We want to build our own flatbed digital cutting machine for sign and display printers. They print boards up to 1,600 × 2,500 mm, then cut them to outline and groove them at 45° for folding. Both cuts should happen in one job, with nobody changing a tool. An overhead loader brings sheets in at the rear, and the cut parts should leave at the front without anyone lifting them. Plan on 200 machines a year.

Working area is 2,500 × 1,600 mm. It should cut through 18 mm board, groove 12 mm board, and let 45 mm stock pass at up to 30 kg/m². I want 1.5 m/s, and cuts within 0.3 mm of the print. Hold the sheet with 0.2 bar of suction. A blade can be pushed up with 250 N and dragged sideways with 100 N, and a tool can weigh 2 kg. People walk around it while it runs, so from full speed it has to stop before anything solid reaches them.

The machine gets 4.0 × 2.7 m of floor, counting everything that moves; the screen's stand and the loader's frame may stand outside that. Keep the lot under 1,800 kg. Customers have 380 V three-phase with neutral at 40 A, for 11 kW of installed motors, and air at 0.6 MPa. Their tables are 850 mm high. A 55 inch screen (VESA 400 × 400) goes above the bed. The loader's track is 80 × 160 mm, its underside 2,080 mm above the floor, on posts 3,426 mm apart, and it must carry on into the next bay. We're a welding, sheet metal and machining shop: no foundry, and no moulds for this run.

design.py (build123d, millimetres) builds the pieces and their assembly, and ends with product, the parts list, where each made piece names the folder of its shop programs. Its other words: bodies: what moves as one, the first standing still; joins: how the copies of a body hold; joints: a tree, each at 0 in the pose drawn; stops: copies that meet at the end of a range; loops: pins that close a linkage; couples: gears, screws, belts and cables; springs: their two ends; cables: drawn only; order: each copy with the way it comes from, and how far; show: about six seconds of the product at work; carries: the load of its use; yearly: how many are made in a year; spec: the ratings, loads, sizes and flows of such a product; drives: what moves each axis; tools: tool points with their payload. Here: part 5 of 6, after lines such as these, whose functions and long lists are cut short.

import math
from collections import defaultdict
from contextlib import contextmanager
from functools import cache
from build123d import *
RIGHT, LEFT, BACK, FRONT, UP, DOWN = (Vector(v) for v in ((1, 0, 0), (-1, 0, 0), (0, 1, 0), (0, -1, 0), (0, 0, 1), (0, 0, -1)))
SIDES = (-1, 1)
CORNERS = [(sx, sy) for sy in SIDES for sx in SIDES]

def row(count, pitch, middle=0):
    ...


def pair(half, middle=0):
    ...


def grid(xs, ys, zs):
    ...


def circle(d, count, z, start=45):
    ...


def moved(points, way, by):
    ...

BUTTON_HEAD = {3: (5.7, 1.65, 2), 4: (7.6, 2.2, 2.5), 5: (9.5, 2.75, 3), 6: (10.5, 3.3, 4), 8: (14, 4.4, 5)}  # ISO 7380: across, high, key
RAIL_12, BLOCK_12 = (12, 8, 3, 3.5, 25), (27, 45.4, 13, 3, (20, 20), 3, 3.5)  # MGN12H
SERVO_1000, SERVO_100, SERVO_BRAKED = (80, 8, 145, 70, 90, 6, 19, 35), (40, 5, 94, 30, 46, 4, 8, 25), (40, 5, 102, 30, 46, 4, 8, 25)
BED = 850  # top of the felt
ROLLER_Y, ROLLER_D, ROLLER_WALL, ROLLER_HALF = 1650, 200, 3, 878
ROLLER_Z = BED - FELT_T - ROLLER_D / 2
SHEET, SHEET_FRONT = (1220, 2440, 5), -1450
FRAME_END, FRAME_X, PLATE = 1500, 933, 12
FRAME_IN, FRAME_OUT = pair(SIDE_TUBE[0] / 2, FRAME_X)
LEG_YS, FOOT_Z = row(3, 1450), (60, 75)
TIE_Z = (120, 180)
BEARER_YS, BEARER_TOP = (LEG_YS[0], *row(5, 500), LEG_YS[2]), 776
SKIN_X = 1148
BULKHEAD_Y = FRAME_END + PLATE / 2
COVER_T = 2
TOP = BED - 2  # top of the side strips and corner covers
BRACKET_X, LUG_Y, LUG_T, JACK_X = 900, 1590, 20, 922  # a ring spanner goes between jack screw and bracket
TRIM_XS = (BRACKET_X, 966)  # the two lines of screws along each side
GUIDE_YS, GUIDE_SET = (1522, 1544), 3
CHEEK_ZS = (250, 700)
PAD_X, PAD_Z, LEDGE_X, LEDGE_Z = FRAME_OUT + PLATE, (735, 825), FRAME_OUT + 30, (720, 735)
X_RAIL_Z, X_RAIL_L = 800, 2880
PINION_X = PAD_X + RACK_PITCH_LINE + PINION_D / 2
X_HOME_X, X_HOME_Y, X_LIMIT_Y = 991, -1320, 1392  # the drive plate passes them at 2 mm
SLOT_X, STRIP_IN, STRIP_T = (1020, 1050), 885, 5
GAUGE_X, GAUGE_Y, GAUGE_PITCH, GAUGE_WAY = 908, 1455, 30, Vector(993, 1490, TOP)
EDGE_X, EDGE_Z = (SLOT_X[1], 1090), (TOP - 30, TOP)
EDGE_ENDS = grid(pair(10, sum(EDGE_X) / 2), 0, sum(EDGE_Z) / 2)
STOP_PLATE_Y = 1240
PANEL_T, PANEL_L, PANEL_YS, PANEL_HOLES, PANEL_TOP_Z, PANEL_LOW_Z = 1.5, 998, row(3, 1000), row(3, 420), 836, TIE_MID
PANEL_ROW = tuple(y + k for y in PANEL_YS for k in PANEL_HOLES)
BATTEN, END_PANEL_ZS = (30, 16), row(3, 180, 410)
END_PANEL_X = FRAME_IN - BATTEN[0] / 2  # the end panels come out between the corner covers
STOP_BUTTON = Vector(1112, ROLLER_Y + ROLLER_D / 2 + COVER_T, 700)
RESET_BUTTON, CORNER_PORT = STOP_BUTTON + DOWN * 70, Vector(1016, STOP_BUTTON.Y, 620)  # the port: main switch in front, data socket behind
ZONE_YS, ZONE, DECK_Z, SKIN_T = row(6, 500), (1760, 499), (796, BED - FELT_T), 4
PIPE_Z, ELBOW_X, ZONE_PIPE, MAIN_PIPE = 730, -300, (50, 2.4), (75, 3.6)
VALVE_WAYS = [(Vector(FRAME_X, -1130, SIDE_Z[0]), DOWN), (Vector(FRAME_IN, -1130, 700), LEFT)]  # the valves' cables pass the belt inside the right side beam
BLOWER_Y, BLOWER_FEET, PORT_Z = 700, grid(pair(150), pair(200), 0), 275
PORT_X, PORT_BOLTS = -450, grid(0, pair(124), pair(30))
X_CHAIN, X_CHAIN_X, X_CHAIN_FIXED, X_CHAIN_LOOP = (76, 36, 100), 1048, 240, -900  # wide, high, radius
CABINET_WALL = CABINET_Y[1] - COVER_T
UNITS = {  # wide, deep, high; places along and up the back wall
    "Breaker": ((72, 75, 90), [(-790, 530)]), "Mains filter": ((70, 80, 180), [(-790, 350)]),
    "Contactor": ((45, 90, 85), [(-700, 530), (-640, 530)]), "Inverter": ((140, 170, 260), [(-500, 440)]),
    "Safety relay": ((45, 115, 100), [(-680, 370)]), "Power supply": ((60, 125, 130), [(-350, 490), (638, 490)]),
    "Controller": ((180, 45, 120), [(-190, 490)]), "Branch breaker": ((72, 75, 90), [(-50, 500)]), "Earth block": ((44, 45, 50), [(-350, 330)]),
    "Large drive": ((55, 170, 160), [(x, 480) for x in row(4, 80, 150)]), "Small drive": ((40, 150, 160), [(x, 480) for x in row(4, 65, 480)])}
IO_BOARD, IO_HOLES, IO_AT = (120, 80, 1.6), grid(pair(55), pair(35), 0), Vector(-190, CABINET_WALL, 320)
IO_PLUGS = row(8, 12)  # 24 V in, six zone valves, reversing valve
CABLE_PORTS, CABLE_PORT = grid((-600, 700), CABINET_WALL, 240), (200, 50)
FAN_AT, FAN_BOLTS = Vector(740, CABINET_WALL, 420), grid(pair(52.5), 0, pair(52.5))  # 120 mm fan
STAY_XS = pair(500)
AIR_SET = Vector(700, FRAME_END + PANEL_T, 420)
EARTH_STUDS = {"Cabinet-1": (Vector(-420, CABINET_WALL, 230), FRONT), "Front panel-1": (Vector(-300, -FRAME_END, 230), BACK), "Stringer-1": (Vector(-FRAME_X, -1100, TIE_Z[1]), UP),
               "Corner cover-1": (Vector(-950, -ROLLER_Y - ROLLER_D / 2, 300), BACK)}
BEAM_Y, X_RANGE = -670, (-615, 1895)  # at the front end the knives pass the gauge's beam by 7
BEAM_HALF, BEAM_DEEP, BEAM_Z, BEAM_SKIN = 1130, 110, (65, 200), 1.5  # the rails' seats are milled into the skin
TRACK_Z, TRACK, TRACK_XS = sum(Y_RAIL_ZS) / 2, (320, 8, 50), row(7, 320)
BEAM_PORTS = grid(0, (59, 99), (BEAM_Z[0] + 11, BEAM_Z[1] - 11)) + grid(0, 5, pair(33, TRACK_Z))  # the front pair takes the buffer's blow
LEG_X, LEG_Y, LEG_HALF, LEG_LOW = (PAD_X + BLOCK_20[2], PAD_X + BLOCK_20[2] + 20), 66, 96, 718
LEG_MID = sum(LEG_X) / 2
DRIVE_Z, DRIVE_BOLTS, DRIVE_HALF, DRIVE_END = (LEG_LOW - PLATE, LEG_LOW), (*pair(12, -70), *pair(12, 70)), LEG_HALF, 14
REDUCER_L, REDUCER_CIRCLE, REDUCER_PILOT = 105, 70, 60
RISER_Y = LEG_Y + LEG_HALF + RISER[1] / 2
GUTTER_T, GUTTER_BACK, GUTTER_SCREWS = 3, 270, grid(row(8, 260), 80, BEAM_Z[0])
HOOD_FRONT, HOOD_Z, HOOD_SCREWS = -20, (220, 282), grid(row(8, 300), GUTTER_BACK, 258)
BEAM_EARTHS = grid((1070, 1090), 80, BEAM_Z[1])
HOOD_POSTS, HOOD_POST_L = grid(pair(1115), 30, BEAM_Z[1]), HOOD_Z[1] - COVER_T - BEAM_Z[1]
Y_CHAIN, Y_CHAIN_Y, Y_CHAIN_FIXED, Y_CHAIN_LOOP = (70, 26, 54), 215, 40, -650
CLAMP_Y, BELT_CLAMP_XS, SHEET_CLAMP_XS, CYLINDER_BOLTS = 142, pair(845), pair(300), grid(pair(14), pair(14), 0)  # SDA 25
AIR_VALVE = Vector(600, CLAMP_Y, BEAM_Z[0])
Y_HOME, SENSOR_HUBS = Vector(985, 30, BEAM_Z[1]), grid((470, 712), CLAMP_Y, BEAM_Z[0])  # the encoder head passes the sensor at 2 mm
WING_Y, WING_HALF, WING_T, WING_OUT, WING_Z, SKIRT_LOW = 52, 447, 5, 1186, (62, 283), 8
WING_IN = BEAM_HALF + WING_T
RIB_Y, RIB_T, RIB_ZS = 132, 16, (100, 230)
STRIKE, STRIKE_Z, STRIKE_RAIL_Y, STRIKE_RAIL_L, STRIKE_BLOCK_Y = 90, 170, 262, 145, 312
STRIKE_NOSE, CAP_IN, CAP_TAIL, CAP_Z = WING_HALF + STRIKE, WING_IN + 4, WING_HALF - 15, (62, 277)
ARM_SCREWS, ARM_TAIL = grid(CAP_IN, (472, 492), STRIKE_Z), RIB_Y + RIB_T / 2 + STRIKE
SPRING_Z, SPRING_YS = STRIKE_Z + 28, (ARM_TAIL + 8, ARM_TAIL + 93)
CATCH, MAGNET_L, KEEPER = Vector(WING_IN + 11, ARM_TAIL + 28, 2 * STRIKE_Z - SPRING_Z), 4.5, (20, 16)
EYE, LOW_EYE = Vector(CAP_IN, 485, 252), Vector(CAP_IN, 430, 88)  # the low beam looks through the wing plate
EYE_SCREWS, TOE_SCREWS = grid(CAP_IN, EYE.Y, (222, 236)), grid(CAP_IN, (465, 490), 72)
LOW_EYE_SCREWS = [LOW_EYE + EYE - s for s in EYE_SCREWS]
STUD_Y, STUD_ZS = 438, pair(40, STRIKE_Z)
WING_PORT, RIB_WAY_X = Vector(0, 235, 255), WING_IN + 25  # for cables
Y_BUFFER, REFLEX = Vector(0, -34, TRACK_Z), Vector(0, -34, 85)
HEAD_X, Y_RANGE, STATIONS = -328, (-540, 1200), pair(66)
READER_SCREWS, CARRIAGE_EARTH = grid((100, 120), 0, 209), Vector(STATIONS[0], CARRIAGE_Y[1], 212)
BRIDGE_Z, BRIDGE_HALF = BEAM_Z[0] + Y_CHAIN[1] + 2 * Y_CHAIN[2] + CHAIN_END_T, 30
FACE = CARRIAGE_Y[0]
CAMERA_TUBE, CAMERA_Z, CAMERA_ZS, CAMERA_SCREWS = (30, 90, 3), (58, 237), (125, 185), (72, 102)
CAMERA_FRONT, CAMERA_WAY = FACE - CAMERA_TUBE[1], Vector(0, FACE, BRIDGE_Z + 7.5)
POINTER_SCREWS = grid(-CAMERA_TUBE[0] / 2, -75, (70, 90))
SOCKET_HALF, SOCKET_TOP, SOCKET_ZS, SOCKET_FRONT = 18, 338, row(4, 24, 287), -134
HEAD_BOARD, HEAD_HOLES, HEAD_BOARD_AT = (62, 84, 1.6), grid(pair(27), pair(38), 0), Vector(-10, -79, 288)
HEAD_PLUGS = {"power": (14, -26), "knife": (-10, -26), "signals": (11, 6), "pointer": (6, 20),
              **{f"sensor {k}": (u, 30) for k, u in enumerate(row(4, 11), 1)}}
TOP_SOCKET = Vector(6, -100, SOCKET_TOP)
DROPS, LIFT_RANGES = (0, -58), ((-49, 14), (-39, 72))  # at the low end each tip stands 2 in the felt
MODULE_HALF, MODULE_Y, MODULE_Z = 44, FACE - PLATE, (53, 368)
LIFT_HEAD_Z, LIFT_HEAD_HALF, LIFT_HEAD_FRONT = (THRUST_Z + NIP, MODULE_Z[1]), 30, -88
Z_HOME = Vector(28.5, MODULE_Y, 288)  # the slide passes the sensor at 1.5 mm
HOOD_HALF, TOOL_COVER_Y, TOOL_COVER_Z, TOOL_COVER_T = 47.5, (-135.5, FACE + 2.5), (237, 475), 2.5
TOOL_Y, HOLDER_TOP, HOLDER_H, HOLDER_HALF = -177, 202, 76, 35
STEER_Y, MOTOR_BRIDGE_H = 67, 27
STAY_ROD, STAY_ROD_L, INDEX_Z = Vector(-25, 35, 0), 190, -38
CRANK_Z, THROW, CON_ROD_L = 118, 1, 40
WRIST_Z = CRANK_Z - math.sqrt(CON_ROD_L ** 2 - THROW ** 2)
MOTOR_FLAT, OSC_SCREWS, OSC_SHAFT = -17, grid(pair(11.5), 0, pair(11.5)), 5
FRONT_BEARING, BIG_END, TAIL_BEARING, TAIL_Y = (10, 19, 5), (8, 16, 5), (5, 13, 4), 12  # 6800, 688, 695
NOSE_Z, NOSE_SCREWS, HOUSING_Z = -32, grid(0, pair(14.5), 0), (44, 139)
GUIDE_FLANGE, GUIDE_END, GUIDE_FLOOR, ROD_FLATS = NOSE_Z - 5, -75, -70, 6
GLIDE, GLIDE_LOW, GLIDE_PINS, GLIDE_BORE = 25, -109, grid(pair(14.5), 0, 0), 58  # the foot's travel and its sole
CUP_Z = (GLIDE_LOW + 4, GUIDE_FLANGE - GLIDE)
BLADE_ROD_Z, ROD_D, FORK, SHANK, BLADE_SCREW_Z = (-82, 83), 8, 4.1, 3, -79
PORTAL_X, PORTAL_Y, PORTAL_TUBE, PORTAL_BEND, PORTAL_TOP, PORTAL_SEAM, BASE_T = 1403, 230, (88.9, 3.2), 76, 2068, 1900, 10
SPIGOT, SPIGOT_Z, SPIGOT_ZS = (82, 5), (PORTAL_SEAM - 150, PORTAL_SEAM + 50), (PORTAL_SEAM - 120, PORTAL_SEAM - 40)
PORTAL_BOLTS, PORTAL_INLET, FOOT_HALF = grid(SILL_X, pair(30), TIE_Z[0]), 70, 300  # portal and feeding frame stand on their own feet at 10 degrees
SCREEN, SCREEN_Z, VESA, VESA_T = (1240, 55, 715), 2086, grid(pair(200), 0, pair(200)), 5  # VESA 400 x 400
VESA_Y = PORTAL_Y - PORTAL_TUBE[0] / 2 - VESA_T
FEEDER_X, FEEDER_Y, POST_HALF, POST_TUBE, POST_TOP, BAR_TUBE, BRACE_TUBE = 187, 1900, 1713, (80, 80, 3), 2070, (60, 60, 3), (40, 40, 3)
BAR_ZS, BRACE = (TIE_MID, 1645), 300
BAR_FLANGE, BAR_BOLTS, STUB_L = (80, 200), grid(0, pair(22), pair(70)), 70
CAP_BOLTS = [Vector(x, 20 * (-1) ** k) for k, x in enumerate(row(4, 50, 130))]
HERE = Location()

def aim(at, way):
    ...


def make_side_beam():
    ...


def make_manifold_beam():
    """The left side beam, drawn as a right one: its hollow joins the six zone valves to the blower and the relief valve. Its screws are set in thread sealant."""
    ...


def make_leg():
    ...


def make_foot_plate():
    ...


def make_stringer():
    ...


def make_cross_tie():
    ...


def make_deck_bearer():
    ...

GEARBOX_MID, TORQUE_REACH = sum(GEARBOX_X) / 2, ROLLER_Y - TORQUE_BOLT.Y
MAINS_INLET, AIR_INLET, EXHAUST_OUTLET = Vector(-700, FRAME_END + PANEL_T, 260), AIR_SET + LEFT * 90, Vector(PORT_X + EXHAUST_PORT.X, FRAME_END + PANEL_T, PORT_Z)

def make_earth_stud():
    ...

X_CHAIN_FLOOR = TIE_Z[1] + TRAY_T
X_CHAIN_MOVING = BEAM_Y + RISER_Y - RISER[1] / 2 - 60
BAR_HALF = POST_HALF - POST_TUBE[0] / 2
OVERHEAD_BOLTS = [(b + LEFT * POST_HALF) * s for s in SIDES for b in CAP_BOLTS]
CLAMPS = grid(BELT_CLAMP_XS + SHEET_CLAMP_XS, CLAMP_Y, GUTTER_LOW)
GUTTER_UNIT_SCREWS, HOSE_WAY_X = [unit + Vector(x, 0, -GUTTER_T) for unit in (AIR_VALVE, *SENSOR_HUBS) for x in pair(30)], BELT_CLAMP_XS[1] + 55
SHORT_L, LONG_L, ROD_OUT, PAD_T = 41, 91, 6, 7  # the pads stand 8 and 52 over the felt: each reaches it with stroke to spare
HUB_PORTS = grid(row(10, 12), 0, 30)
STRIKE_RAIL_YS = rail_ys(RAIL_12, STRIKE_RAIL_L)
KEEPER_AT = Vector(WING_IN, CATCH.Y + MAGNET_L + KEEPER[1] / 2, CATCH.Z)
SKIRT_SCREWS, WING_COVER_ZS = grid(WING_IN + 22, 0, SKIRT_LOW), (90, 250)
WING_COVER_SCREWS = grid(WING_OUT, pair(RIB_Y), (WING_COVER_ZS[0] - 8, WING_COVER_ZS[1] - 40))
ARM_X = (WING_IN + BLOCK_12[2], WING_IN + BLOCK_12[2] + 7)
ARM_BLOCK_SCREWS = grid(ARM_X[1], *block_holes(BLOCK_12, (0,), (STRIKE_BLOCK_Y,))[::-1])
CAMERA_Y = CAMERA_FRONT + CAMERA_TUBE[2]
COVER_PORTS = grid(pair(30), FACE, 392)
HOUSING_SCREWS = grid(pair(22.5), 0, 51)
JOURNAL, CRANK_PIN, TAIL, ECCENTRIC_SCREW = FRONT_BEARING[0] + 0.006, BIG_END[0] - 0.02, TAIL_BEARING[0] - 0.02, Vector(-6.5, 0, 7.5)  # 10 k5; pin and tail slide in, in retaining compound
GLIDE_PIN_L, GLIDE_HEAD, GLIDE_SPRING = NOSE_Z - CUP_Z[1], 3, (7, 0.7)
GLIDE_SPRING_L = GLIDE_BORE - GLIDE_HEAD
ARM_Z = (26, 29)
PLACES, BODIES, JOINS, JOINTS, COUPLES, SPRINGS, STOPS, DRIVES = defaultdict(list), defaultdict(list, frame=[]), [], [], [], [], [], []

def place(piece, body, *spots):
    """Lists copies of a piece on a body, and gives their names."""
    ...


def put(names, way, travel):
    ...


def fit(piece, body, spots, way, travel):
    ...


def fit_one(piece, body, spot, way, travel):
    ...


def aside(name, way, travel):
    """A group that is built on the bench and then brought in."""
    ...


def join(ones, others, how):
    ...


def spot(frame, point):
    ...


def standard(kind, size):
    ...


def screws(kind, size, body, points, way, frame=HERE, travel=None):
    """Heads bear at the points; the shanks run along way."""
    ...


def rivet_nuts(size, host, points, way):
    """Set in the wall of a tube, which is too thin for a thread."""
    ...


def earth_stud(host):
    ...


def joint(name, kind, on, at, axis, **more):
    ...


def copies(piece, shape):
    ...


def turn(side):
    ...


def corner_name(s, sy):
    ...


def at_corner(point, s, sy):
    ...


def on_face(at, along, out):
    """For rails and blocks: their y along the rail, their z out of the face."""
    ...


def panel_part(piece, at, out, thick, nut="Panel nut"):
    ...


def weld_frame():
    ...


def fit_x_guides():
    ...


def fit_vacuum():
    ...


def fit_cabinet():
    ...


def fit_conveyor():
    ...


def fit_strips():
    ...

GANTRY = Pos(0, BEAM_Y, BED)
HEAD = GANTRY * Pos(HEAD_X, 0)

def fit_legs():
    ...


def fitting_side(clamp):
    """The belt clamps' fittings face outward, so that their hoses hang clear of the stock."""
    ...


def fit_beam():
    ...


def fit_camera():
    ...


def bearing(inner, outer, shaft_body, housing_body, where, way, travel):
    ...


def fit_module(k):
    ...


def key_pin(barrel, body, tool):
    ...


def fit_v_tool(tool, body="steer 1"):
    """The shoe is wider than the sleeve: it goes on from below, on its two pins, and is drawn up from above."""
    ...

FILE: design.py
def fit_knife(tool, body="steer 2"):
    flange = tool * Plane((0, MOTOR_FLAT, CRANK_Z), x_dir=RIGHT, z_dir=BACK).location
    crank, wrist, top = spot(tool, (THROW, 0, CRANK_Z)), spot(tool, (0, 0, WRIST_Z)), tool * Pos(0, 0, HOUSING_Z[1])
    rod_place = Plane(crank, x_dir=(crank - wrist).cross(BACK), z_dir=BACK).location
    with aside("oscillating tool", UP, 200):
        barrel = fit_one("Knife barrel", body, tool, UP, 30)
        key_pin(barrel, body, tool)
        join(barrel, fit_one("Rod bush", body, tool * Pos(0, 0, 46), UP, 30), "press")
        seats = moved(GLIDE_PINS, UP, NOSE_Z + GLIDE_HEAD)
        for name, at in zip(fit("Glide spring", body, [tool * Pos(at) for at in seats], DOWN, GLIDE_BORE + 5), seats):
            SPRINGS.append({"copy": name, "from": ["glide", list(spot(tool, at))], "to": [body, list(spot(tool, at + UP * GLIDE_SPRING_L))]})
        with aside("knife foot", DOWN, 30):
            guide = fit_one("Knife guide", body, tool, UP, 30)
            join(guide, fit_one("Rod bush", body, tool * Pos(0, 0, GUIDE_FLOOR), UP, 50), "press")
            cup = fit_one("Gliding cup", "glide", tool, DOWN, 30)
            pins = fit("Glide pin", "glide", [tool * Pos(at + UP * CUP_Z[1]) for at in GLIDE_PINS], UP, 45)
        screws("Screw", "M3x12", body, moved(NOSE_SCREWS, UP, GUIDE_FLANGE), UP, tool, 85)
        join(cup, fit_one("Gliding disc", "glide", tool, DOWN, 20), "press")
        fit_one("Ring nut", body, tool, UP, 50)
        with aside("rod train", UP, 190):
            link = fit_one("Con rod", "con rod", rod_place, BACK, 20)
            inner, outer = bearing("Crank inner", "Crank outer", "oscillator", "con rod", Plane(crank + FRONT * (BIG_END[2] / 2), z_dir=BACK).location, FRONT, 15)
            join(link, [outer, fit_one("Wrist bush", "con rod", aim(wrist, BACK), FRONT, 15)], "press")
            rod = fit_one("Blade rod", "blade", tool, DOWN, 30)
            join(rod, fit_one("Wrist pin", "blade", aim(wrist + FRONT * (ROD_D / 2), BACK), FRONT, 20), "press")
        with aside("crank housing", UP, 110):
            housing = fit_one("Crank housing", body, tool, UP, 30)
            tail, tail_outer = bearing("Tail inner", "Tail outer", "oscillator", body, flange * Pos(0, 0, TAIL_Y - MOTOR_FLAT), FRONT, 45)
            join(housing, tail_outer, "glue")
        for s in SIDES:
            screws("Set screw", "M4x6", body, [Vector(s * 20.98, 0, HOUSING_SCREWS[0].Z)], LEFT * s, tool)
        with aside("knife motor", FRONT, 45):
            eccentric = fit_one("Eccentric", "oscillator", flange, BACK, 20)
            front, front_outer = bearing("Front inner", "Front outer", "oscillator", body, flange, FRONT, 15)
            join(eccentric, front, "press")
            motor = put(place("Knife motor", body, flange) + place("Knife motor shaft", "oscillator", flange), FRONT, 20)
            screws("Set screw", "M3x4", "oscillator", [ECCENTRIC_SCREW], RIGHT, flange)
        join(eccentric, [inner, tail], "glue")  # retaining compound: nothing is pressed through a bearing's balls
        join(housing, front_outer, "glue")
        screws("Screw", "M2.5x8", body, [Vector(0, MOTOR_FLAT - 2, CRANK_Z) + s for s in OSC_SCREWS], BACK, tool)
        fit_one("Knife blade", "blade", tool, DOWN, 50)
        screws("Set screw", "M2.5x3", "blade", [Vector(0, -ROD_D / 2, BLADE_SCREW_Z)], BACK, tool, 25)
    eye = STAY_ROD + UP * HOUSING_Z[1]
    fit_one(standard("Nut", "M5"), "lift 2", tool * Pos(eye + UP * ARM_Z[0]) * Rot(180, 0, 0), UP, 30)
    put(place("Slip rotor", body, top) + place("Slip stator", "lift 2", top), UP, 40)
    fit_one(standard("Nut", "M5"), "lift 2", tool * Pos(eye + UP * ARM_Z[1]), UP, 30)
    plug = fit_one("Tool plug", "carriage", HEAD * Pos(TOP_SOCKET), UP, 20)
    join(plug, "Tool socket-5", "press")  # it is pushed in and locked by its own ring
    joint("oscillator", "hinge", body, flange.position, BACK)
    joint("con rod", "hinge", "oscillator", crank, BACK)
    joint("blade", "slide", body, wrist, UP, range=[-1.1, 1.1])
    joint("glide", "slide", body, spot(tool, UP * CUP_Z[1]), UP, range=[0, GLIDE])
    STOPS.extend([{"joint": "glide", "at": 0, "between": [pins[0], guide]}, {"joint": "glide", "at": GLIDE, "between": [cup, guide]}])
    DRIVES.append({"joint": "oscillator", "by": motor, "rated": 0.08, "peak": 0.24, "speed": 72000})
    return {"between": ["con rod", "blade"], "at": list(wrist), "axis": list(BACK)}


def fit_strike(s, sy, ribs):
    """One cap, drawn for the right back corner; the others are that one turned or mirrored."""
    body, out, same = f"{corner_name(s, sy)} cap", RIGHT * s, s == sy
    wing, hand = GANTRY * Pos(0, WING_Y), "" if same else " mirrored"

    def here(points):
        return [spot(wing, (s * q.X, sy * q.Y, q.Z)) for q in points]

    def flipped(z):
        return wing * Plane((0, 0, z), x_dir=out, z_dir=UP * s * sy).location
    (rail_at, block_at), arm_at = here(grid(WING_IN, (STRIKE_RAIL_Y, STRIKE_BLOCK_Y), STRIKE_Z)), flipped(STRIKE_Z)
    fit_one("Strike rail", "gantry", on_face(rail_at, BACK, out), out, 40)
    screws("Screw", "M3x8", "gantry", here(grid(WING_IN + RAIL_12[3], tuple(STRIKE_RAIL_Y + y for y in STRIKE_RAIL_YS), STRIKE_Z)), -out)
    fit_one("Strike block", body, on_face(block_at, BACK, out), BACK * sy, 60)
    keeper = fit_one("Keeper", "gantry", Pos(here([KEEPER_AT + RIGHT * (KEEPER[0] / 2)])[0]), out, 30)
    screws("Screw", "M4x25", "gantry", here([KEEPER_AT + RIGHT * KEEPER[0]]), -out)
    fit_one("Long post", "gantry", aim(here(grid(WING_IN, SPRING_YS[1], SPRING_Z))[0], out), out, 30)
    with aside(body, out, 80):
        cap = fit_one("Strike cap" + hand, body, wing * turn(s), UP, 30)
        join(cap, fit_one("Strike lid", body, flipped(CAP_Z[1] + COVER_T / 2), UP, 20), "weld")
        fit_one("Strike toe" + hand, body, wing * turn(s), DOWN, 40)
        fit_one("Beam switch", body, Pos(here([EYE])[0]) * turn(s), FRONT * sy, 100)
        fit_one("Beam switch", body, Pos(here([LOW_EYE])[0]) * turn(s) * Rot(180, 0, 0), FRONT * sy, 60)
        arm = fit_one("Strike arm", body, arm_at, FRONT * sy, 100)
        screws("Button screw", "M3x8", body, here(ARM_SCREWS + EYE_SCREWS + LOW_EYE_SCREWS + TOE_SCREWS), out)
        fit_one("Short post", body, aim(here(grid(ARM_X[1], SPRING_YS[0], SPRING_Z))[0], out), out, 20)
        magnet = fit_one("Cap magnet", body, aim(here([CATCH])[0], BACK * sy), BACK * sy, 12)
    screws("Button screw", "M3x10", body, here(moved(ARM_BLOCK_SCREWS, UP, STRIKE_Z)), -out)
    hooks = here(grid(ARM_X[1] + 7, (SPRING_YS[0] + 3, SPRING_YS[1] - 3), SPRING_Z))
    SPRINGS.append({"copy": fit_one("Strike spring", "gantry", aim(hooks[0], BACK * sy), out, 40), "from": [body, list(hooks[0])], "to": ["gantry", list(hooks[1])]})
    joint(body, "slide", "gantry", block_at, FRONT * sy, range=[0, STRIKE])
    STOPS.extend([{"joint": body, "at": 0, "between": [magnet, keeper]}, {"joint": body, "at": STRIKE, "between": [arm, ribs[sy > 0]]}])


def fit_wings():
    wing = GANTRY * Pos(0, WING_Y)
    for s in SIDES:
        out, side = RIGHT * s, wing * turn(s)
        with aside(("left", "right")[s > 0] + " wing plate", out, 80):
            plate = fit_one("Wing plate", "gantry", wing * Pos(s * (BEAM_HALF + WING_T / 2), 0), out, 30)
            join(plate, fit_one("Large grommet", "gantry", GANTRY * aim(WING_PORT + out * WING_IN, out), out, 15), "press")
            ribs = fit("Wing rib", "gantry", [wing * Pos(0, y) * turn(s) for y in pair(RIB_Y)], out, 60)
            screws("Button screw", "M5x12", "gantry", grid(s * BEAM_HALF, pair(RIB_Y), RIB_ZS), out, wing)
            join(plate, fit("Glide stud", "gantry", [wing * aim(q, out) for q in grid(s * WING_IN, pair(STUD_Y), STUD_ZS)], out, 10), "snap")
            fit_one("Y buffer", "gantry", GANTRY * aim(Y_BUFFER + out * BEAM_HALF, -out), -out, 20)
            fit_one(standard("Nut", "M8"), "gantry", GANTRY * aim(Y_BUFFER + out * WING_IN, out), out, 20)
            fit_one("Reflex switch", "gantry", GANTRY * aim(REFLEX + out * WING_IN, out), out, 20)
        screws("Screw", "M6x20", "gantry", moved(BEAM_PORTS, out, WING_IN), -out, GANTRY)
        for sy in SIDES:
            fit_strike(s, sy, ribs)
        fit_one("Wing skirt", "gantry", side, DOWN, 60)
        screws("Button screw", "M5x12", "gantry", [q + BACK * y for q in SKIRT_SCREWS for y in pair(RIB_Y)], UP, side)
        fit_one("Wing cover", "gantry", side, out, 80)
        screws("Button screw", "M4x10", "gantry", WING_COVER_SCREWS, LEFT, side)


def fit_covers():
    fit("Feeder stay", "frame", [Pos(x, 0) for x in STAY_XS], BACK, 200)
    screws("Screw", "M8x25", "frame", grid(STAY_XS, pair(20, LEG_YS[2]), TIE_Z[1] + BASE_T), DOWN)
    for s in SIDES:
        side = turn(s)
        fit_one("Edge rail", "frame", side, RIGHT * s, 150)
        for way in (BACK, FRONT):
            screws("Screw", "M6x25", "frame", moved(EDGE_ENDS, way, -FRAME_END - PLATE), way, side)
        for y in pair(STOP_PLATE_Y):
            datum = Pos(s * sum(EDGE_X) / 2, y, TOP)
            fit_one("Datum plate", "frame", datum, UP, 20)
            screws("Button screw", "M4x10", "frame", grid(pair(10), 0, 3), DOWN, datum)
        fit("Side panel", "frame", [Pos(0, y) * side for y in PANEL_YS], RIGHT * s, 80)
        screws("Button screw", "M5x10", "frame", grid(EDGE_X[1] + PANEL_T, PANEL_ROW, PANEL_TOP_Z), LEFT, side)
        screws("Button screw", "M5x16", "frame", grid(SKIN_X + PANEL_T, PANEL_ROW, PANEL_LOW_Z), LEFT, side)
    for sy, piece in zip(SIDES, ("Front panel", "Rear panel")):
        with aside(piece.lower(), BACK * sy, 320):
            panel = fit_one(piece, "frame", Pos(0, sy * FRAME_END) * turn(sy), BACK * sy, 20)
            if sy < 0:
                earth_stud(panel)
            else:
                panel_part("Mains gland", MAINS_INLET, BACK, PANEL_T, "Gland nut")
                join(panel, fit_one("Panel grommet", "frame", aim(AIR_INLET, BACK), BACK, 15), "press")
                join(panel, fit_one("Duct grommet", "frame", aim(EXHAUST_OUTLET, BACK), BACK, 15), "press")
                fit_one("Air filter", "frame", Pos(AIR_SET), BACK, 30)
                screws("Button screw", "M4x8", "frame", grid(pair(25), -PANEL_T, 45), BACK, Pos(AIR_SET))
        screws("Button screw", "M5x10", "frame", grid(pair(END_PANEL_X), FRAME_END + PANEL_T, END_PANEL_ZS), FRONT, turn(sy))
    for s, sy in CORNERS:
        end = turn(sy)
        with aside(f"corner {CORNERS.index((s, sy)) + 1}", BACK * sy, 280):
            wrap = fit_one("Corner cover" if s == sy else "Corner cover mirrored", "frame", end, UP, 30)
            join(wrap, fit_one("Outer cheek", "frame", Pos(s * (SKIN_X + COVER_T / 2), 0) * end, RIGHT * s, 20), "weld")
            join(wrap, fit_one("Inner cheek", "frame", Pos(s * (STRIP_IN - COVER_T / 2), 0) * end, LEFT * s, 20), "weld")
            if wrap in EARTH_STUDS:
                earth_stud(wrap)
            for piece, at in [("Stop button", STOP_BUTTON)] + [("Reset button", RESET_BUTTON), ("Main switch" if sy < 0 else "Data socket", CORNER_PORT)] * (s == sy):
                panel_part(piece, at_corner(at, s, sy), BACK * sy, COVER_T)
        screws("Button screw", "M5x10", "frame", grid(tuple(s * x for x in TRIM_XS), sy * LUG_Y, TOP), DOWN)
        screws("Button screw", "M5x10", "frame", grid(s * (SKIN_X + COVER_T), sy * BULKHEAD_Y, CHEEK_ZS), LEFT * s)
        fit_one("Belt guide", "frame", Pos(s * BRACKET_X, sy * sum(GUIDE_YS) / 2, TOP) * turn(s), UP, 30)
        screws("Screw", "M4x20", "frame", grid(s * BRACKET_X, tuple(sy * y for y in GUIDE_YS), TOP + 11), DOWN)


def fit_portal():
    middle, top = Pos(0, PORTAL_Y), Pos(0, PORTAL_Y, PORTAL_TOP)
    for s in SIDES:
        with aside(("left", "right")[s > 0] + " portal leg", RIGHT * s, 300):
            leg = fit_one("Portal leg", "frame", middle * Pos(s * PORTAL_X, 0), UP, 30)
            join(leg, [fit_one("Base plate", "frame", middle * Pos(s * PORTAL_X, 0), DOWN, 30), fit_one("Portal stay", "frame", middle * turn(s), RIGHT * -s, 60)], "weld")
            join(leg, fit_one("Large grommet", "frame", middle * aim((s * PORTAL_X, PORTAL_TUBE[0] / 2, PORTAL_INLET), BACK), BACK, 15), "press")
        screws("Screw", "M6x25", "frame", moved(PORTAL_BOLTS, DOWN, BASE_T), UP, middle * turn(s))
    plate_at, play = Pos(0, VESA_Y, SCREEN_Z), (PORTAL_TUBE[0] - SPIGOT[0]) / 2 - PORTAL_TUBE[1]  # the screws draw the spigots back
    with aside("portal bow", UP, 200):
        bow = fit_one("Portal top", "frame", top, UP, 30)
        for s in SIDES:
            corner = Plane((s * PORTAL_X, 0, 0), x_dir=RIGHT * s, z_dir=DOWN).location
            elbow = fit_one("Portal elbow", "frame", top * corner, RIGHT * s, 30)
            stub = fit_one("Portal stub", "frame", middle * Pos(s * PORTAL_X, 0), DOWN, 30)
            join(elbow, [bow, stub], "weld")
            join(stub, fit_one("Portal spigot", "frame", middle * Pos(s * PORTAL_X, play), DOWN, 70), "weld")
        join(bow, fit_one("Screen plate", "frame", plate_at, FRONT, 30), "weld")
        join(bow, fit_one("Large grommet", "frame", top * aim((0, PORTAL_TUBE[0] / 2, 0), BACK), BACK, 15), "press")
    screws("Button screw", "M5x10", "frame", grid(pair(PORTAL_X), PORTAL_TUBE[0] / 2, SPIGOT_ZS), FRONT, middle)
    fit_one("Screen", "frame", plate_at, FRONT, 100)
    screws("Screw", "M8x16", "frame", moved(VESA, BACK, VESA_T), FRONT, plate_at)


def fit_feeder():
    middle = Pos(FEEDER_X, FEEDER_Y)
    with aside("feeding frame", BACK, 300):
        posts = []
        for x in pair(POST_HALF):
            posts.append(fit_one("Feeder post", "frame", middle * Pos(x, 0), UP, 30))
            join(posts[-1], [fit_one("Feeder foot", "frame", middle * Pos(x, 0), DOWN, 30), fit_one("Feeder cap", "frame", middle * Pos(x, 0), UP, 30)], "weld")
        low, high = (middle * Pos(0, 0, z) for z in BAR_ZS)
        bar = fit_one("Feeder bar", "frame", low, BACK, 100)
        join(bar, posts, "weld")
        with aside("feeder top bar", BACK, 100):
            top_bar = fit_one("Feeder top bar", "frame", high, BACK, 100)
            for s in SIDES:
                join(top_bar, fit_one("Feeder flange", "frame", high * Pos(s * (BAR_HALF - BASE_T / 2), 0), RIGHT * s, 30), "weld")
        outer = POST_HALF + POST_TUBE[0] / 2 + BASE_T
        for s in SIDES:
            with aside(("left", "right")[s > 0] + " feeder stub", RIGHT * s, 30):
                flange = fit_one("Feeder flange", "frame", high * Pos(s * (outer - BASE_T / 2), 0), RIGHT * s, 30)
                stub = fit_one("Feeder stub", "frame", high * Pos(s * (outer + STUB_L / 2), 0), RIGHT * s, 30)
                join(flange, stub, "weld")
                join(stub, fit_one("Stub plug", "frame", high * aim((s * (outer + STUB_L), 0, 0), RIGHT * s), RIGHT * s, 20), "press")
            screws("Bolt", "M10x110", "frame", moved(BAR_BOLTS, RIGHT, s * outer), LEFT * s, high)
            fit(standard("Nut", "M10"), "frame", [high * aim(b, LEFT * s) for b in moved(BAR_BOLTS, RIGHT, s * (BAR_HALF - BASE_T))], LEFT * s, 20)
        for s, post_name in zip(SIDES, posts):
            at = Vector(s * (BAR_HALF - BRACE / 2), 0, BAR_ZS[1] - BAR_TUBE[1] / 2 - BRACE / 2)
            join(fit_one("Feeder brace", "frame", middle * Pos(at) * Rot(0, 45 * s, 0), BACK, 100), [post_name, top_bar], "weld")
        rivet_nuts(6, bar, grid(STAY_XS, FEEDER_Y, TIE_Z[1]), DOWN)
    screws("Screw", "M6x25", "frame", grid(STAY_XS, FEEDER_Y, TIE_Z[1] + BASE_T), DOWN)
    fit_one("Overhead track", "frame", middle * Pos(0, 0, POST_TOP + BASE_T), UP, 50)
    screws("Bolt", "M8x20", "frame", moved(OVERHEAD_BOLTS, UP, POST_TOP), UP, middle)
    for s in SIDES:
        cap = middle * turn(s) * Pos(POST_HALF, 0, POST_TOP)
        fit_one("Track end", "frame", cap * Pos(0, 0, BASE_T), UP, 50)
        screws("Bolt", "M8x20", "frame", CAP_BOLTS, UP, cap)
        fit(standard("Nut", "M8"), "frame", [cap * Pos(b + UP * BASE_T) for b in CAP_BOLTS[1:]], UP, 20)  # these wait for the next span


joint("gantry", "slide", "frame", (PAD_X + 15, BEAM_Y + LEG_Y, X_RAIL_Z), BACK, range=list(X_RANGE))
joint("carriage", "slide", "gantry", spot(HEAD, (0, -15, TRACK_Z)), RIGHT, range=list(Y_RANGE))
weld_frame()
fit_x_guides()
fit_vacuum()
fit_cabinet()
fit_conveyor()
fit_strips()
fit_legs()
fit_beam()
fit_camera()
TOOLS = [fit_module(k) for k in (1, 2)]
fit_v_tool(TOOLS[0])
WRIST_LOOP = fit_knife(TOOLS[1])
fit_one("Beam cover", "gantry", GANTRY, UP, 100)
screws("Button screw", "M4x8", "gantry", moved(HOOD_SCREWS, BACK, COVER_T), FRONT, GANTRY)
screws("Button screw", "M5x10", "gantry", moved(HOOD_POSTS, UP, HOOD_POST_L + COVER_T), DOWN, GANTRY)
fit_wings()
fit_covers()
fit_feeder()
fit_portal()
join(fit_one("Sheet", "frame", Pos(0, SHEET_FRONT, BED), FRONT, 2800), "Felt belt-1", "rests")


# ================================================================ cables and hoses
CABLES = []
BEHIND_HEAD = FACE + 9
POWER, SIGNAL, LEAD, HOSE, EARTH, STOP_LEAD = "#e2701c rubber", "grey rubber", "black rubber", "#2a6fd0 plastic", "#7fae2a rubber", "yellow rubber"


def on(body, frame, *points):
    return [(body, spot(frame, p)) for p in points]


def fixed(*points):
    return on("frame", HERE, *points)


def cable(d, finish, way, bend=3.6):
    """Straight between the corners of its way, bent round each; a corner may have a radius of its own."""
    spots, through = [c[1] for c in way], []
    for k, (body, at, *radius) in enumerate(way):
        before, after = (at - spots[k - 1] if k else None), (spots[k + 1] - at if k + 1 < len(way) else None)
        if before is None or after is None or before.get_angle(after) < 0.1:
            through.append((body, at, (before if after is None else after).normalized()))
            continue
        reach = min((radius[0] if radius else bend * d) * math.tan(math.radians(before.get_angle(after)) / 2), before.length / (1 + (k > 1)), after.length / (1 + (k + 2 < len(way))))
        through += [(body, at + run.normalized() * (reach * s), run.normalized()) for s, run in zip(SIDES, (before, after))]
    kept = [c for k, c in enumerate(through) if k == 0 or (c[1] - through[k - 1][1]).length > 0.5]
    CABLES.append({"d": d, "finish": finish, "through": [[body, [round(v, 2) for v in at], [round(v, 4) for v in heads]] for body, at, heads in kept]})


def terminal(name, k=0, shift=0):
    (_, deep, high), spots = UNITS[name]
    return Vector(spots[k][0] + shift, CABINET_WALL - deep + 8, spots[k][1] - high / 2 - 10)


def on_top(name, k=0, shift=0):
    (_, deep, high), spots = UNITS[name]
    return Vector(spots[k][0] + shift, CABINET_WALL - deep + 15, spots[k][1] + high / 2)


def board_plug(x, side=-1):
    return IO_AT + Vector(x, -16, side * IO_BOARD[1] / 2)


def to_port(start, level, x, z, y=CABINET_WALL - 120):
    """Down from a terminal, across the cabinet, and round to a cable frame."""
    return fixed(start, (start.X, start.Y, level), (x, y, level), *[(x, y, z)] * (level != z))


def jumper(d, finish, start, end, level):
    cable(d, finish, fixed(start, (start.X, start.Y, level), (end.X, end.Y, level), end))


def three_cores(start, end, level):
    """Three phases as single cores of 6 mm2."""
    for k in row(3, 5.2):
        jumper(5, LEAD, start + BACK * k, end + BACK * k, level)

def wire_cabinet():
    left, right = CABLE_PORTS
    switch, breaker = at_corner(CORNER_PORT, -1, -1) + BACK * 60, on_top("Breaker") + Vector(0, -15, -40)
    cable(16, LEAD, fixed((MAINS_INLET.X, FEEDER_Y + 100, 8), (MAINS_INLET.X, ROLLER_Y + 80, 8), MAINS_INLET + BACK * 110, MAINS_INLET + FRONT * 120, (-750, 1100, 200), (-750, -900, 200),
                          (-1085, -1300, 290), (-1085, switch.Y + 80, 290), switch + Vector(-8, 80, 0), switch + LEFT * 8))
    cable(16, LEAD, fixed(switch + RIGHT * 8, switch + Vector(8, 80, 0), (-1015, switch.Y + 80, 320), (-1015, -1340, 320), (-820, -1200, left.Z), (left.X - 20, -1200, left.Z), (left.X - 20, -1450, left.Z),
                          (breaker.X, -1450, 330), (breaker.X, -1450, breaker.Z), breaker))
    for k in row(4, 12):  # three phases and the neutral
        cable(5, LEAD, fixed(terminal("Breaker", 0, k), terminal("Breaker", 0, k) + DOWN * 35))
    three_cores(terminal("Mains filter"), terminal("Contactor", 0, -12), 215)
    three_cores(terminal("Contactor", 0, 12), terminal("Contactor", 1, -12), 450)
    three_cores(terminal("Contactor", 1, 12), terminal("Inverter", 0, -50), 270)
    jumper(5, LEAD, terminal("Mains filter", 0, -18), terminal("Branch breaker", 0, -22) + BACK * 5.5, 195)  # the neutral, 6 mm2
    jumper(7, LEAD, terminal("Mains filter", 0, 20), terminal("Branch breaker", 0, -27), 203)
    jumper(10, LEAD, terminal("Contactor", 1, 3), terminal("Branch breaker", 0, 0), 258)
    jumper(6, LEAD, terminal("Branch breaker", 0, -18), terminal("Power supply", 0, -15), 360)
    large, small = ([(name, k) for k in range(4)] for name in ("Large drive", "Small drive"))
    for k, phase in enumerate(([large[0], *small[:2]], [large[1], *small[2:]], [*large[2:], ("Power supply", 1)])):
        for start, end in zip([terminal("Branch breaker", 0, 10 + 9 * k), *[terminal(*unit, 13) for unit in phase]], phase):
            jumper(7, LEAD, start, terminal(*end, -13), 368 - 8 * k)
    drives = large + small
    for a, b in zip(drives, drives[1:]):  # the fieldbus and the stop lead pass from drive to drive
        jumper(4, SIGNAL, on_top(*a, 8), on_top(*b, -8), 595)
        jumper(4, STOP_LEAD, on_top(*a, 8) + BACK * 20, on_top(*b, -8) + BACK * 20, 595)
    jumper(4, SIGNAL, on_top("Controller", 0, 70), on_top(*drives[0], -8), 595)
    stop, first = on_top("Safety relay", 0, -10), on_top(*drives[0], -8) + BACK * 20
    cable(4, STOP_LEAD, fixed(stop, (stop.X, stop.Y, 615), (first.X, first.Y, 615), first))
    for k in (0, 1):
        cable(4, STOP_LEAD, fixed(on_top("Safety relay", 0, 10 * k), on_top("Safety relay", 0, 10 * k) + UP * 15, terminal("Contactor", k, -4) + DOWN * 15, terminal("Contactor", k, -4)))
        jumper(4, LEAD, terminal("Power supply", 1, 6 * k - 3), terminal("Small drive", 2 * k, 6), 335 - 5 * k)  # for its brake output
    jumper(4, SIGNAL, on_top("Controller", 0, -70), on_top("Inverter", 0, 50), 595)
    jumper(4, LEAD, terminal("Power supply", 0, 20), terminal("Controller", 0, -80), 390)
    jumper(4, LEAD, terminal("Power supply", 0, 10), board_plug(IO_PLUGS[0]), 255)
    jumper(4, LEAD, terminal("Power supply"), terminal("Safety relay", 0, 14), 280)
    jumper(4, LEAD, terminal("Power supply", 0, -6), FAN_AT + Vector(-50, -12, -60), 273)
    jumper(4, SIGNAL, terminal("Safety relay", 0, 8), terminal("Controller", 0, -50), 290)
    earth = [terminal("Earth block", 0, shift) for shift in row(4, 9)]
    case, panel, frame, corner = (at + out * 16 for at, out in EARTH_STUDS.values())
    over, block_top = on_top("Breaker", 0, -20), on_top("Earth block")
    cable(5, EARTH, fixed(over, (over.X, over.Y, 605), (-410, block_top.Y, 605), (-410, block_top.Y, 385), (block_top.X, block_top.Y, 385), block_top))
    cable(5, EARTH, fixed(earth[0], (earth[0].X, earth[0].Y, 260), (case.X, case.Y - 40, case.Z), case))
    cable(5, EARTH, to_port(earth[1], 226, left.X - 45, 226, CABINET_WALL - 50) + fixed((left.X - 45, frame.Y, 226), (frame.X, frame.Y, 226), frame))
    cable(5, EARTH, to_port(earth[1] + RIGHT * 4.5, 232, left.X - 55, 226, CABINET_WALL - 60) + fixed((left.X - 55, -1250, 226), (-1030, -1250, 226), (-1030, -1400, 270), (-1030, -1600, 270), corner + BACK * 50, corner))
    cable(5, EARTH, fixed(earth[3], (earth[3].X, earth[3].Y, panel.Z), (panel.X + 120, -1420, panel.Z), (panel.X, -1440, panel.Z), panel))
    cable(4, SIGNAL, fixed(terminal("Controller"), terminal("Controller") + DOWN * 20, board_plug(0, 1) + UP * 20, board_plug(0, 1)))


def to_corner(source, level, end, s, sy, k):
    """From the cabinet along the base and through a bulkhead to the back of a button or socket; k: its place in the bundle."""
    port, behind, low = CABLE_PORTS[s > 0], CABINET_WALL + 90, TIE_Z[1] + 20
    lane, z, inner, way = port.X + s * (80 + 4 * sy), port.Z + 14 - 7 * k, s * (FRAME_X - 10), s * (1045 + 8 * k)
    side = [(lane, behind, z), (inner, behind, z)] if sy < 0 else [(lane, behind, z), (lane, -900, low + 7 * k), (lane, 1100, low + 7 * k), (lane, 1300, z), (inner, 1300, z)]
    return to_port(source, level, lane, z, CABINET_WALL - 60) + fixed(*side, (inner, sy * 1370, z + 10), (way, sy * 1370, z + 10), (way, sy * 1665, z + 10), (end.X, sy * (1685 - 8 * k), 500), (end.X, sy * (1685 - 8 * k), end.Z), end)


def wire_base():
    left, right = CABLE_PORTS
    behind, low = CABINET_WALL + 90, TIE_Z[1] + 20
    cable(14, POWER, to_port(terminal("Inverter"), left.Z, left.X + 10, left.Z, CABINET_WALL - 130) + fixed((left.X + 10, behind, left.Z), (0, -600, low), (0, 380, low), (0, 380, 565), (0, BLOWER_Y - 60, 565)))
    (below, _), (beside, _) = VALVE_WAYS
    for k, (y, off) in enumerate(zip(ZONE_YS, circle(10.4, 6, 0))):  # tied along a deck bearer and the manifold, well above the belt's lower run
        x, z, coil = right.X - 88 + 5.5 * k, right.Z + 15, Vector(50 - FRAME_IN, y + 95, PIPE_Z)
        up, across, along = below + off, BEARER_YS[1] - 54 - 5.5 * (k % 2), Vector(4 - FRAME_IN + 5.5 * (k % 2), 0, 668 + 5.5 * (k // 2))
        cable(5, LEAD, to_port(board_plug(IO_PLUGS[k + 1]), z, x, z, CABINET_WALL - 30 - 5.5 * k) + fixed(
            (x, up.Y, z), (up.X, up.Y, 560), (up.X, up.Y, beside.Z - off.X), (800, up.Y, beside.Z - off.X), (700, across, along.Z + 60), (-650, across, along.Z + 60), (along.X, across, along.Z),
            (along.X, y + 135, along.Z), (coil.X, y + 135, PIPE_Z), coil))
    coil = Vector(PORT_X - 100, BLOWER_Y, PORT_Z + 125)
    cable(5, LEAD, to_port(board_plug(IO_PLUGS[-1]), left.Z - 8, left.X + 60, left.Z - 8, CABINET_WALL - 30) + fixed(
        (left.X + 60, behind, left.Z - 8), (coil.X, 300, low), (coil.X, coil.Y - 140, coil.Z + 40), coil + UP * 40, coil))
    for s, port in zip(SIDES, CABLE_PORTS):
        x = port.X + s * 68
        for sy in SIDES:
            for k, button in enumerate([STOP_BUTTON] + [RESET_BUTTON] * (s == sy)):
                cable(5, STOP_LEAD, to_corner(terminal("Safety relay", 0, -6 + 3 * s + 6 * sy) + BACK * (5.5 * k - 3), 283, at_corner(button + FRONT * 40, s, sy), s, sy, k))
        home = Vector(s * X_HOME_X, X_HOME_Y - 13, LEDGE_Z[0] - 3.5)
        cable(4, SIGNAL, to_port(terminal("Controller", 0, 70 * s), 283 if s < 0 else 378, x, port.Z, CABINET_WALL - 45) + fixed(
            (x, behind - 20, port.Z), (home.X, behind - 20, port.Z + 40), (home.X, home.Y - 25, port.Z + 100), (home.X, home.Y - 25, home.Z), home))
        gauge, way = Vector(s * (GAUGE_X + 18), -GAUGE_Y - 15, TOP + 4), Vector(s * GAUGE_WAY.X, -GAUGE_WAY.Y, TOP + 4)
        cable(4, SIGNAL, to_port(terminal("Controller", 0, 60 * s), 278 if s < 0 else 384, x - s * 5, port.Z, CABINET_WALL - 45) + fixed(
            (x - s * 5, behind - 40, port.Z), (way.X, behind - 40, port.Z + 50), (way.X, way.Y, port.Z + 50), way + UP * 14, gauge + RIGHT * s * 30, gauge))
    limit, x = Vector(X_HOME_X, X_LIMIT_Y + 13, LEDGE_Z[0] - 3.5), right.X + 68
    cable(4, SIGNAL, to_port(terminal("Controller", 0, 80), 372, x, right.Z + 10, CABINET_WALL - 45) + fixed(
        (x, 1320, right.Z + 10), (limit.X, 1320, 290), (limit.X, limit.Y + 25, 350), (limit.X, limit.Y + 25, limit.Z), limit))
    cable(6, SIGNAL, to_corner(terminal("Controller", 0, -30), 300, CORNER_PORT + FRONT * 35, 1, 1, 2))
    motor = Vector(GEARBOX_MID, ROLLER_Y - 50, ROLLER_Z - 195)
    cable(8, POWER, to_port(terminal("Large drive", 3), 345, right.X + 52, right.Z) + fixed((right.X + 52, 1340, right.Z), (motor.X, 1340, 290), (motor.X, motor.Y, 290), motor))
    foot, top, socket = Vector(PORTAL_X, PORTAL_Y, PORTAL_INLET), Vector(0, PORTAL_Y, PORTAL_TOP), Vector(0, VESA_Y, SCREEN_Z - 125)
    for d, finish, source, level, lane in ((7, LEAD, terminal("Branch breaker", 0, -10), 300, -3), (5, SIGNAL, terminal("Controller", 0, 50), 375, 3.5)):
        x, off = right.X - 62 + 2 * lane, RIGHT * lane
        cable(d, finish, to_port(source, level, x, right.Z) + fixed((x, 340, right.Z), (x, 340, foot.Z), (foot.X + lane, 340, foot.Z), foot + off)
              + [("frame", top + off + RIGHT * PORTAL_X, PORTAL_BEND)] + fixed(top + off, top + off + BACK * 90, (lane, top.Y + 90, socket.Z), socket + off))


# Both chains carry two layers, the signals away from the motors. For each cable: lane and layer in the X chain, place in the riser, lane and layer in the Y chain.
WAYS = {"right X": ((29, -1), None, None), "left X": ((20, -1), (3.2, 22.5), None), "forcer": ((11, -1), (3.2, 14.5), (25, -1)), "knife": ((-13, -1), (3.2, 6.5), (-2, -1)),
        "lift 1": ((3, -1), (3.2, -1), (16, -1)), "lift 2": ((-4, -1), (3.2, -7.5), (8, -1)), "steer 1": ((21, 1), (3.2, -13.5), (17, 1)), "steer 2": ((14, 1), (3.2, -19), (9, 1)),
        "earth": ((29, 1), (-4.1, 24), (26, 1)), "power": ((6, 1), (-4.1, 19.5), (-12, -1)), "air": ((-22, -1), (-4.1, 14), None), "hub 1": ((-11, 1), (-4.1, 7.5), None),
        "hub 2": ((-20, 1), (-4.1, 1), None), "signals": ((-2, 1), (-4.1, -5), (-12, 1)), "camera": ((-29, 1), (-4.1, -11), (-24, 1)), "encoder": ((-30, -1), (-4.1, -17.5), (-26, -1))}
X_LAYER, Y_LAYER = 6.5, 4.4


def to_x_chain(name, source):
    """From a terminal out of the cabinet and along the base."""
    (lane, layer), port = WAYS[name][0], CABLE_PORTS[1]
    z = port.Z - 9 + 5 * layer
    return to_port(source, 340 - 4 * list(WAYS).index(name), port.X - lane, z, CABINET_WALL - 120 + 10 * layer) + fixed((port.X - lane, 410 + lane, z))


def through_x_chain(name):
    """From behind the chain's fixed end to just beyond its moving end."""
    lane, layer = WAYS[name][0]
    x, low, radius = X_CHAIN_X + lane, X_CHAIN_FLOOR + X_CHAIN[1] / 2 + layer * X_LAYER, X_CHAIN[2] - layer * X_LAYER
    loop = [("frame", Vector(x, X_CHAIN_LOOP - radius, z), radius) for z in (low, low + 2 * radius)]
    return fixed((x, 410 + lane, CABLE_PORTS[1].Z - 9 + 5 * layer), (x, X_CHAIN_FIXED + 50, low)) + loop + on("gantry", HERE, (x, X_CHAIN_MOVING + 20, low + 2 * radius))


def to_gantry(name):
    """Through the chain and up the riser into the gutter."""
    chain, (x, y) = through_x_chain(name), WAYS[name][1]
    foot = Vector(LEG_MID + x, BEAM_Y + RISER_Y + y, chain[-1][1].Z)
    return chain + on("gantry", HERE, foot, (foot.X, foot.Y, BED + BEAM_Z[0] + 55 + y / 2 - 2 * x))


def to_head(name):
    """Along the gutter, through the second chain, and out beyond the bridge."""
    lane, layer = WAYS[name][2]
    y, low, radius = Y_CHAIN_Y + lane, BEAM_Z[0] + Y_CHAIN[1] / 2 + layer * Y_LAYER, Y_CHAIN[2] - layer * Y_LAYER
    high = low + 2 * radius
    loop = [("gantry", spot(GANTRY, (Y_CHAIN_LOOP - radius, y, z)), radius) for z in (low, high)]
    return on("gantry", GANTRY, (800, y, low)) + loop + on("carriage", HEAD, (25, y, high), (85 + lane, y, high), (85 + lane, Y_CHAIN_Y - 75, BRIDGE_Z + 12 - 4 * layer))


def wire_gantry():
    over, back = BRIDGE_Z + 8, BEHIND_HEAD

    def whole_way(name, source):
        return to_x_chain(name, source) + to_gantry(name) + to_head(name)
    plugs = {s: Vector(s * PINION_X, BEAM_Y + LEG_Y + 49, DRIVE_Z[0] - REDUCER_L - SERVO_1000[2] + 36) for s in SIDES}
    chain = through_x_chain("right X")
    rise = chain[-1][1] + BACK * 62
    cable(8, POWER, to_x_chain("right X", terminal("Large drive", 1)) + chain + on("gantry", HERE, rise, (rise.X, rise.Y, plugs[1].Z), (plugs[1].X, plugs[1].Y + 15, plugs[1].Z), plugs[1]))
    left, lane = Vector(-LEG_MID, BEAM_Y + RISER_Y, BED + BEAM_Z[0] + 54), BEAM_Y + GUTTER_BACK - 12
    cable(8, POWER, to_x_chain("left X", terminal("Large drive")) + to_gantry("left X") + on(
        "gantry", HERE, (900, lane, left.Z), (-990, lane, left.Z), left, (left.X, left.Y, 400), (left.X - 45, left.Y - 40, 400), (left.X - 45, left.Y - 40, plugs[-1].Z), plugs[-1]))
    cable(7, POWER, whole_way("forcer", terminal("Large drive", 2)) + on("carriage", HEAD, (50, 90, over), (50, -21.5, over), (50, -21.5, TRACK_Z + 25)))
    reader = Vector(92, 0, BEAM_Z[1] + 11)
    cable(6, SIGNAL, whole_way("encoder", terminal("Large drive", 2, 7)) + on("carriage", HEAD, (62, 70, over), (62, reader.Y, reader.Z), reader))
    for k, x in enumerate(STATIONS):
        module, lift, (outer, inner) = HEAD * Pos(x, 0), f"lift {k + 1}", COVER_PORTS

        def behind_module(across, way):
            return on("carriage", HEAD, (across, 70, over), (across, back, over), (across, back, 260)) + on("carriage", module, (way.X, back, 340), (way.X, back, way.Z))
        cable(6, POWER, whole_way(lift, terminal("Small drive", 2 * k)) + behind_module((-17.5, 24)[k], inner) + on(
            "carriage", module, (inner.X, -80, inner.Z), (19.5, -87, LIFT_HEAD_Z[1] + SERVO_BRAKED[2] - 44)))
        y, crest = TOOL_Y + STEER_Y, max(445 + DROPS[k], outer.Z)  # the loop stays under the cover's roof with the slide at its top
        rise = [(outer.X, y, z) for z in sorted({outer.Z, crest})]
        cable(5, POWER, whole_way(f"steer {k + 1}", terminal("Small drive", 2 * k + 1)) + behind_module((-24, 17.5)[k], outer) + on("carriage", module, *rise) + on(
            lift, module, (25, y, crest), (25, y, HOLDER_TOP + MOTOR_BRIDGE_H + SERVO_100[2] - 28 + DROPS[k])))
    cable(5, SIGNAL, whole_way("signals", terminal("Controller", 0, 30)) + on("carriage", HEAD, (-6, 70, over), (-6, back, over), (-6, back, 250), *from_behind("signals")))
    cable(4, LEAD, whole_way("power", terminal("Power supply", 0, 24)) + on("carriage", HEAD, (-11.5, 70, over), (-11.5, back, over), *from_behind("power", 11)))
    lens = Vector(0, CAMERA_Y + 18, 110)
    cable(6, SIGNAL, whole_way("camera", terminal("Controller", 0, 40)) + on("carriage", HEAD, (0, 70, CAMERA_WAY.Z), (0, lens.Y, CAMERA_WAY.Z), lens))
    bends = [("carriage", spot(HEAD, at), 24) for at in ((10, back - 3, over - 1), (8, back - 3, 279), (TOP_SOCKET.X, TOP_SOCKET.Y, 279))]
    cable(8, LEAD, whole_way("knife", terminal("Power supply", 1, 13)) + on("carriage", HEAD, (10, 70, over - 1)) + bends + on("carriage", HEAD, TOP_SOCKET + DOWN * 13))
    fed, onward = moved(BEAM_EARTHS, UP, BUTTON_HEAD[5][1])
    screw, rise = CARRIAGE_EARTH + BACK * BUTTON_HEAD[5][1], BEAM_Z[1] + 22
    way = to_gantry("earth")
    cable(4, EARTH, to_x_chain("earth", terminal("Earth block", 0, 4.5)) + way[:-1] + on("gantry", HERE, (way[-1][1].X, way[-1][1].Y, BED + rise)) + on("gantry", GANTRY, (fed.X, fed.Y, rise), fed))
    cable(4, EARTH, on("gantry", GANTRY, onward, (onward.X, onward.Y, rise), (onward.X, 130, rise), (onward.X, 130, 90), (1060, 245, 90)) + to_head("earth")
          + on("carriage", HEAD, (screw.X, 100, over + 12), (screw.X, 20, screw.Z), screw))
    for name, hub, source in zip(("hub 1", "hub 2"), moved(SENSOR_HUBS, BACK, 15), (terminal("Controller", 0, 20), terminal("Safety relay", 0, 3))):
        cable(6, SIGNAL, to_x_chain(name, source) + to_gantry(name) + on("gantry", GANTRY, (hub.X, Y_CHAIN_Y - 5, 110), (hub.X, Y_CHAIN_Y - 35, hub.Z + 10), hub + UP * 10))
    inlet, outlet = AIR_VALVE + Vector(0, 22, 9), AIR_SET + Vector(-26, 35, 0)
    way = to_gantry("air")
    feed = fixed(outlet, outlet + LEFT * 64, (outlet.X - 64, 1400, outlet.Z), (outlet.X - 64, 1400, way[0][1].Z), (outlet.X - 64, way[0][1].Y, way[0][1].Z))
    cable(6, HOSE, feed + way + on("gantry", GANTRY, (inlet.X, Y_CHAIN_Y + 5, 120), (inlet.X, Y_CHAIN_Y - 25, inlet.Z), inlet))
    for k, at in enumerate(CLAMPS):
        low, s = at.X in BELT_CLAMP_XS, fitting_side(at)
        length = SHORT_L if low else LONG_L
        for n, z in enumerate((8, length - 8)):
            fitting, source = Vector(at.X + s * 30, at.Y, (at.Z - length if low else BEAM_Z[0]) + z), AIR_VALVE + Vector(-35 + 20 * k + 10 * n, -11, 46)
            drop, lane = Vector(s * (HOSE_WAY_X + 5 - 8 * n) if low else fitting.X + s * (30 - 8 * n), at.Y, 175 + 5 * (1 - n if low else n)), 118 + 5 * k
            cable(4, HOSE, on("gantry", GANTRY, source, (source.X, source.Y, drop.Z), ((source.X + drop.X) / 2, lane, drop.Z), drop, (drop.X, drop.Y, fitting.Z), fitting))
    plain, safe = ([hub + q for q in HUB_PORTS] for hub in SENSOR_HUBS)
    cable(4, SIGNAL, on("gantry", GANTRY, plain[1], (plain[1].X, CLAMP_Y, 190), (plain[1].X, 114, 190), (Y_HOME.X + 50, 114, 190), (Y_HOME.X + 50, 114, 215), (Y_HOME.X + 50, Y_HOME.Y, Y_HOME.Z + 3.5), Y_HOME + Vector(13, 0, 3.5)))
    for socket, y in zip(plain[8:], pair(11)):  # each coil has a socket and a two-core lead of its own
        coil = AIR_VALVE + Vector(-46, y, 32)
        cable(3, SIGNAL, on("gantry", GANTRY, socket, socket + UP * 30, coil + Vector(-12, 0, 28), coil + LEFT * 12, coil))
    for s in SIDES:  # these leads stay low, between the clamps and the chain, and rise only beyond the bridge's sweep
        sockets = [plain[3 + (s > 0)], *(safe[5:9] if s > 0 else safe[1:5])]
        for k, (socket, off, (sy, eye)) in enumerate(zip(sockets, circle(9, 5, 0), [(0, None), *[(sy, eye) for sy in SIDES for eye in (EYE, LOW_EYE)]])):
            lane, port = CLAMP_Y + 9 + 4.5 * k, WING_PORT + Vector(0, off.X, off.Y)
            way = on("gantry", GANTRY, socket, socket + UP * 25, (socket.X, lane, 164), (s * 1010, lane, 164), (s * 1085, port.Y, port.Z), (s * (RIB_WAY_X + off.X), port.Y, port.Z))
            if sy:
                end = Vector(s * (CAP_IN + 9), WING_Y + sy * (eye.Y - 13), eye.Z + 15 * (eye is LOW_EYE))
                run = [(s * (RIB_WAY_X + off.X), WING_Y + sy * 260, port.Z)] + [(s * (WING_OUT - 10), WING_Y + sy * 280, 215), (s * (WING_OUT - 10), WING_Y + sy * 280, end.Z)] * (eye is LOW_EYE)
                cable(4, SIGNAL, way + on("gantry", GANTRY, *run) + on(f"{corner_name(s, sy)} cap", GANTRY, end + FRONT * sy * 40, end))
            else:
                end = REFLEX + RIGHT * s * (WING_IN + 24)
                cable(4, SIGNAL, way + on("gantry", GANTRY, (s * (RIB_WAY_X + off.X), 100, port.Z), (end.X + s * 14, end.Y, 180), end + RIGHT * s * 14, end))


def head_plug(u, v, high=6):
    """The corner over a socket of the head board, and the socket."""
    at = HEAD_BOARD_AT + Vector(HEAD_BOARD[2] + high, u, v)
    return [Vector(12.5 if high < 10 else 15.5, at.Y, at.Z), at]


def from_behind(name, high=6):
    over, at = head_plug(*HEAD_PLUGS[name], high)
    return [Vector(12.5, BEHIND_HEAD, over.Z), over, at]


def wire_head():
    source = Vector(-4, POINTER_SCREWS[0].Y, 98)
    cable(4, SIGNAL, on("carriage", HEAD, source, (6.5, source.Y, 150), (6.5, source.Y, CAMERA_Z[1] + 5), (13, source.Y, 265), *head_plug(*HEAD_PLUGS["pointer"])))
    for k, x in enumerate(STATIONS):
        module, slide = HEAD * Pos(x, 0), HEAD * Pos(x, 0, DROPS[k])
        for n, way in enumerate(COVER_PORTS):
            across, back = way.X + math.copysign(6.5, way.X), BEHIND_HEAD + 6
            over, socket = head_plug(*HEAD_PLUGS[f"sensor {2 * k + n + 1}"])
            out = on("carriage", HEAD, socket, over, (over.X, back, over.Z)) + on("carriage", module, (across, back, 345 + 6 * n), (across, back, way.Z))
            if n:
                cable(4, SIGNAL, out + on("carriage", module, (across, MODULE_Y - 8, way.Z), (across + 2, MODULE_Y - 4, Z_HOME.Z + 20), Z_HOME + Vector(6, -4, 4)))
            else:
                sensor = Vector(-HOLDER_HALF - 5, TOOL_Y, HOLDER_TOP + INDEX_Z)
                cable(4, SIGNAL, out + on("carriage", module, (across, -97, way.Z), (across, -97, 340)) + on(f"lift {k + 1}", slide, (-38, -112, 235), (-38, -112, sensor.Z + 15), (-44, -150, sensor.Z), sensor))
    backs = grid(0, SOCKET_FRONT + 13, SOCKET_ZS)  # power and enable are looped from socket to socket
    cable(4, LEAD, on("carriage", HEAD, TOP_SOCKET + DOWN * 13, TOP_SOCKET + Vector(-2, -6, -15), backs[-1]))
    for a, b in zip(backs, backs[1:]):
        cable(4, LEAD, on("carriage", HEAD, a, a + BACK * 12, b + BACK * 12, b))
    cable(3, SIGNAL, on("carriage", HEAD, backs[0], backs[0] + Vector(12, 18, 0), *head_plug(*HEAD_PLUGS["knife"])))
    ring, crest = spot(TOOLS[1], (-5, -28, HOUSING_Z[1] + 20)), Vector(STATIONS[1] + 14, TOOL_COVER_Y[0] - 10, TOOL_COVER_Z[1] + 4)
    cable(5, LEAD, on("carriage", HEAD, TOP_SOCKET + UP * 22, (TOP_SOCKET.X, TOP_SOCKET.Y, crest.Z), (crest.X, TOP_SOCKET.Y, crest.Z), crest) + on("lift 2", HERE, ring + Vector(0, -16, 30), ring + FRONT * 16, ring))
    for x in row(4, 2.4):  # plus, minus, and both wires of the enable
        cable(2, LEAD, on("steer 2", TOOLS[1], (x, -12, HOUSING_Z[1] + 1.5), (x, -28, HOUSING_Z[1] + 1.5), (x, -28, CRANK_Z + 14)))


wire_cabinet()
wire_base()
wire_gantry()
wire_head()

if __name__ == "__main__":
    assembly = Compound(children=[
        *copies("Foot plate", make_foot_plate()),  # Foot plate
        *copies("Leg", make_leg()),  # Leg
        *copies("Stringer", make_stringer()),  # Stringer
        *copies("Earth stud", make_earth_stud()),  # Earth stud
        *copies("Cross tie", make_cross_tie()),  # Cross tie
        *copies("Manifold beam", make_manifold_beam()),  # Manifold beam
        *copies("Side beam", make_side_beam()),  # Side beam
        *copies("Deck bearer", make_deck_bearer()),  # Deck bearer
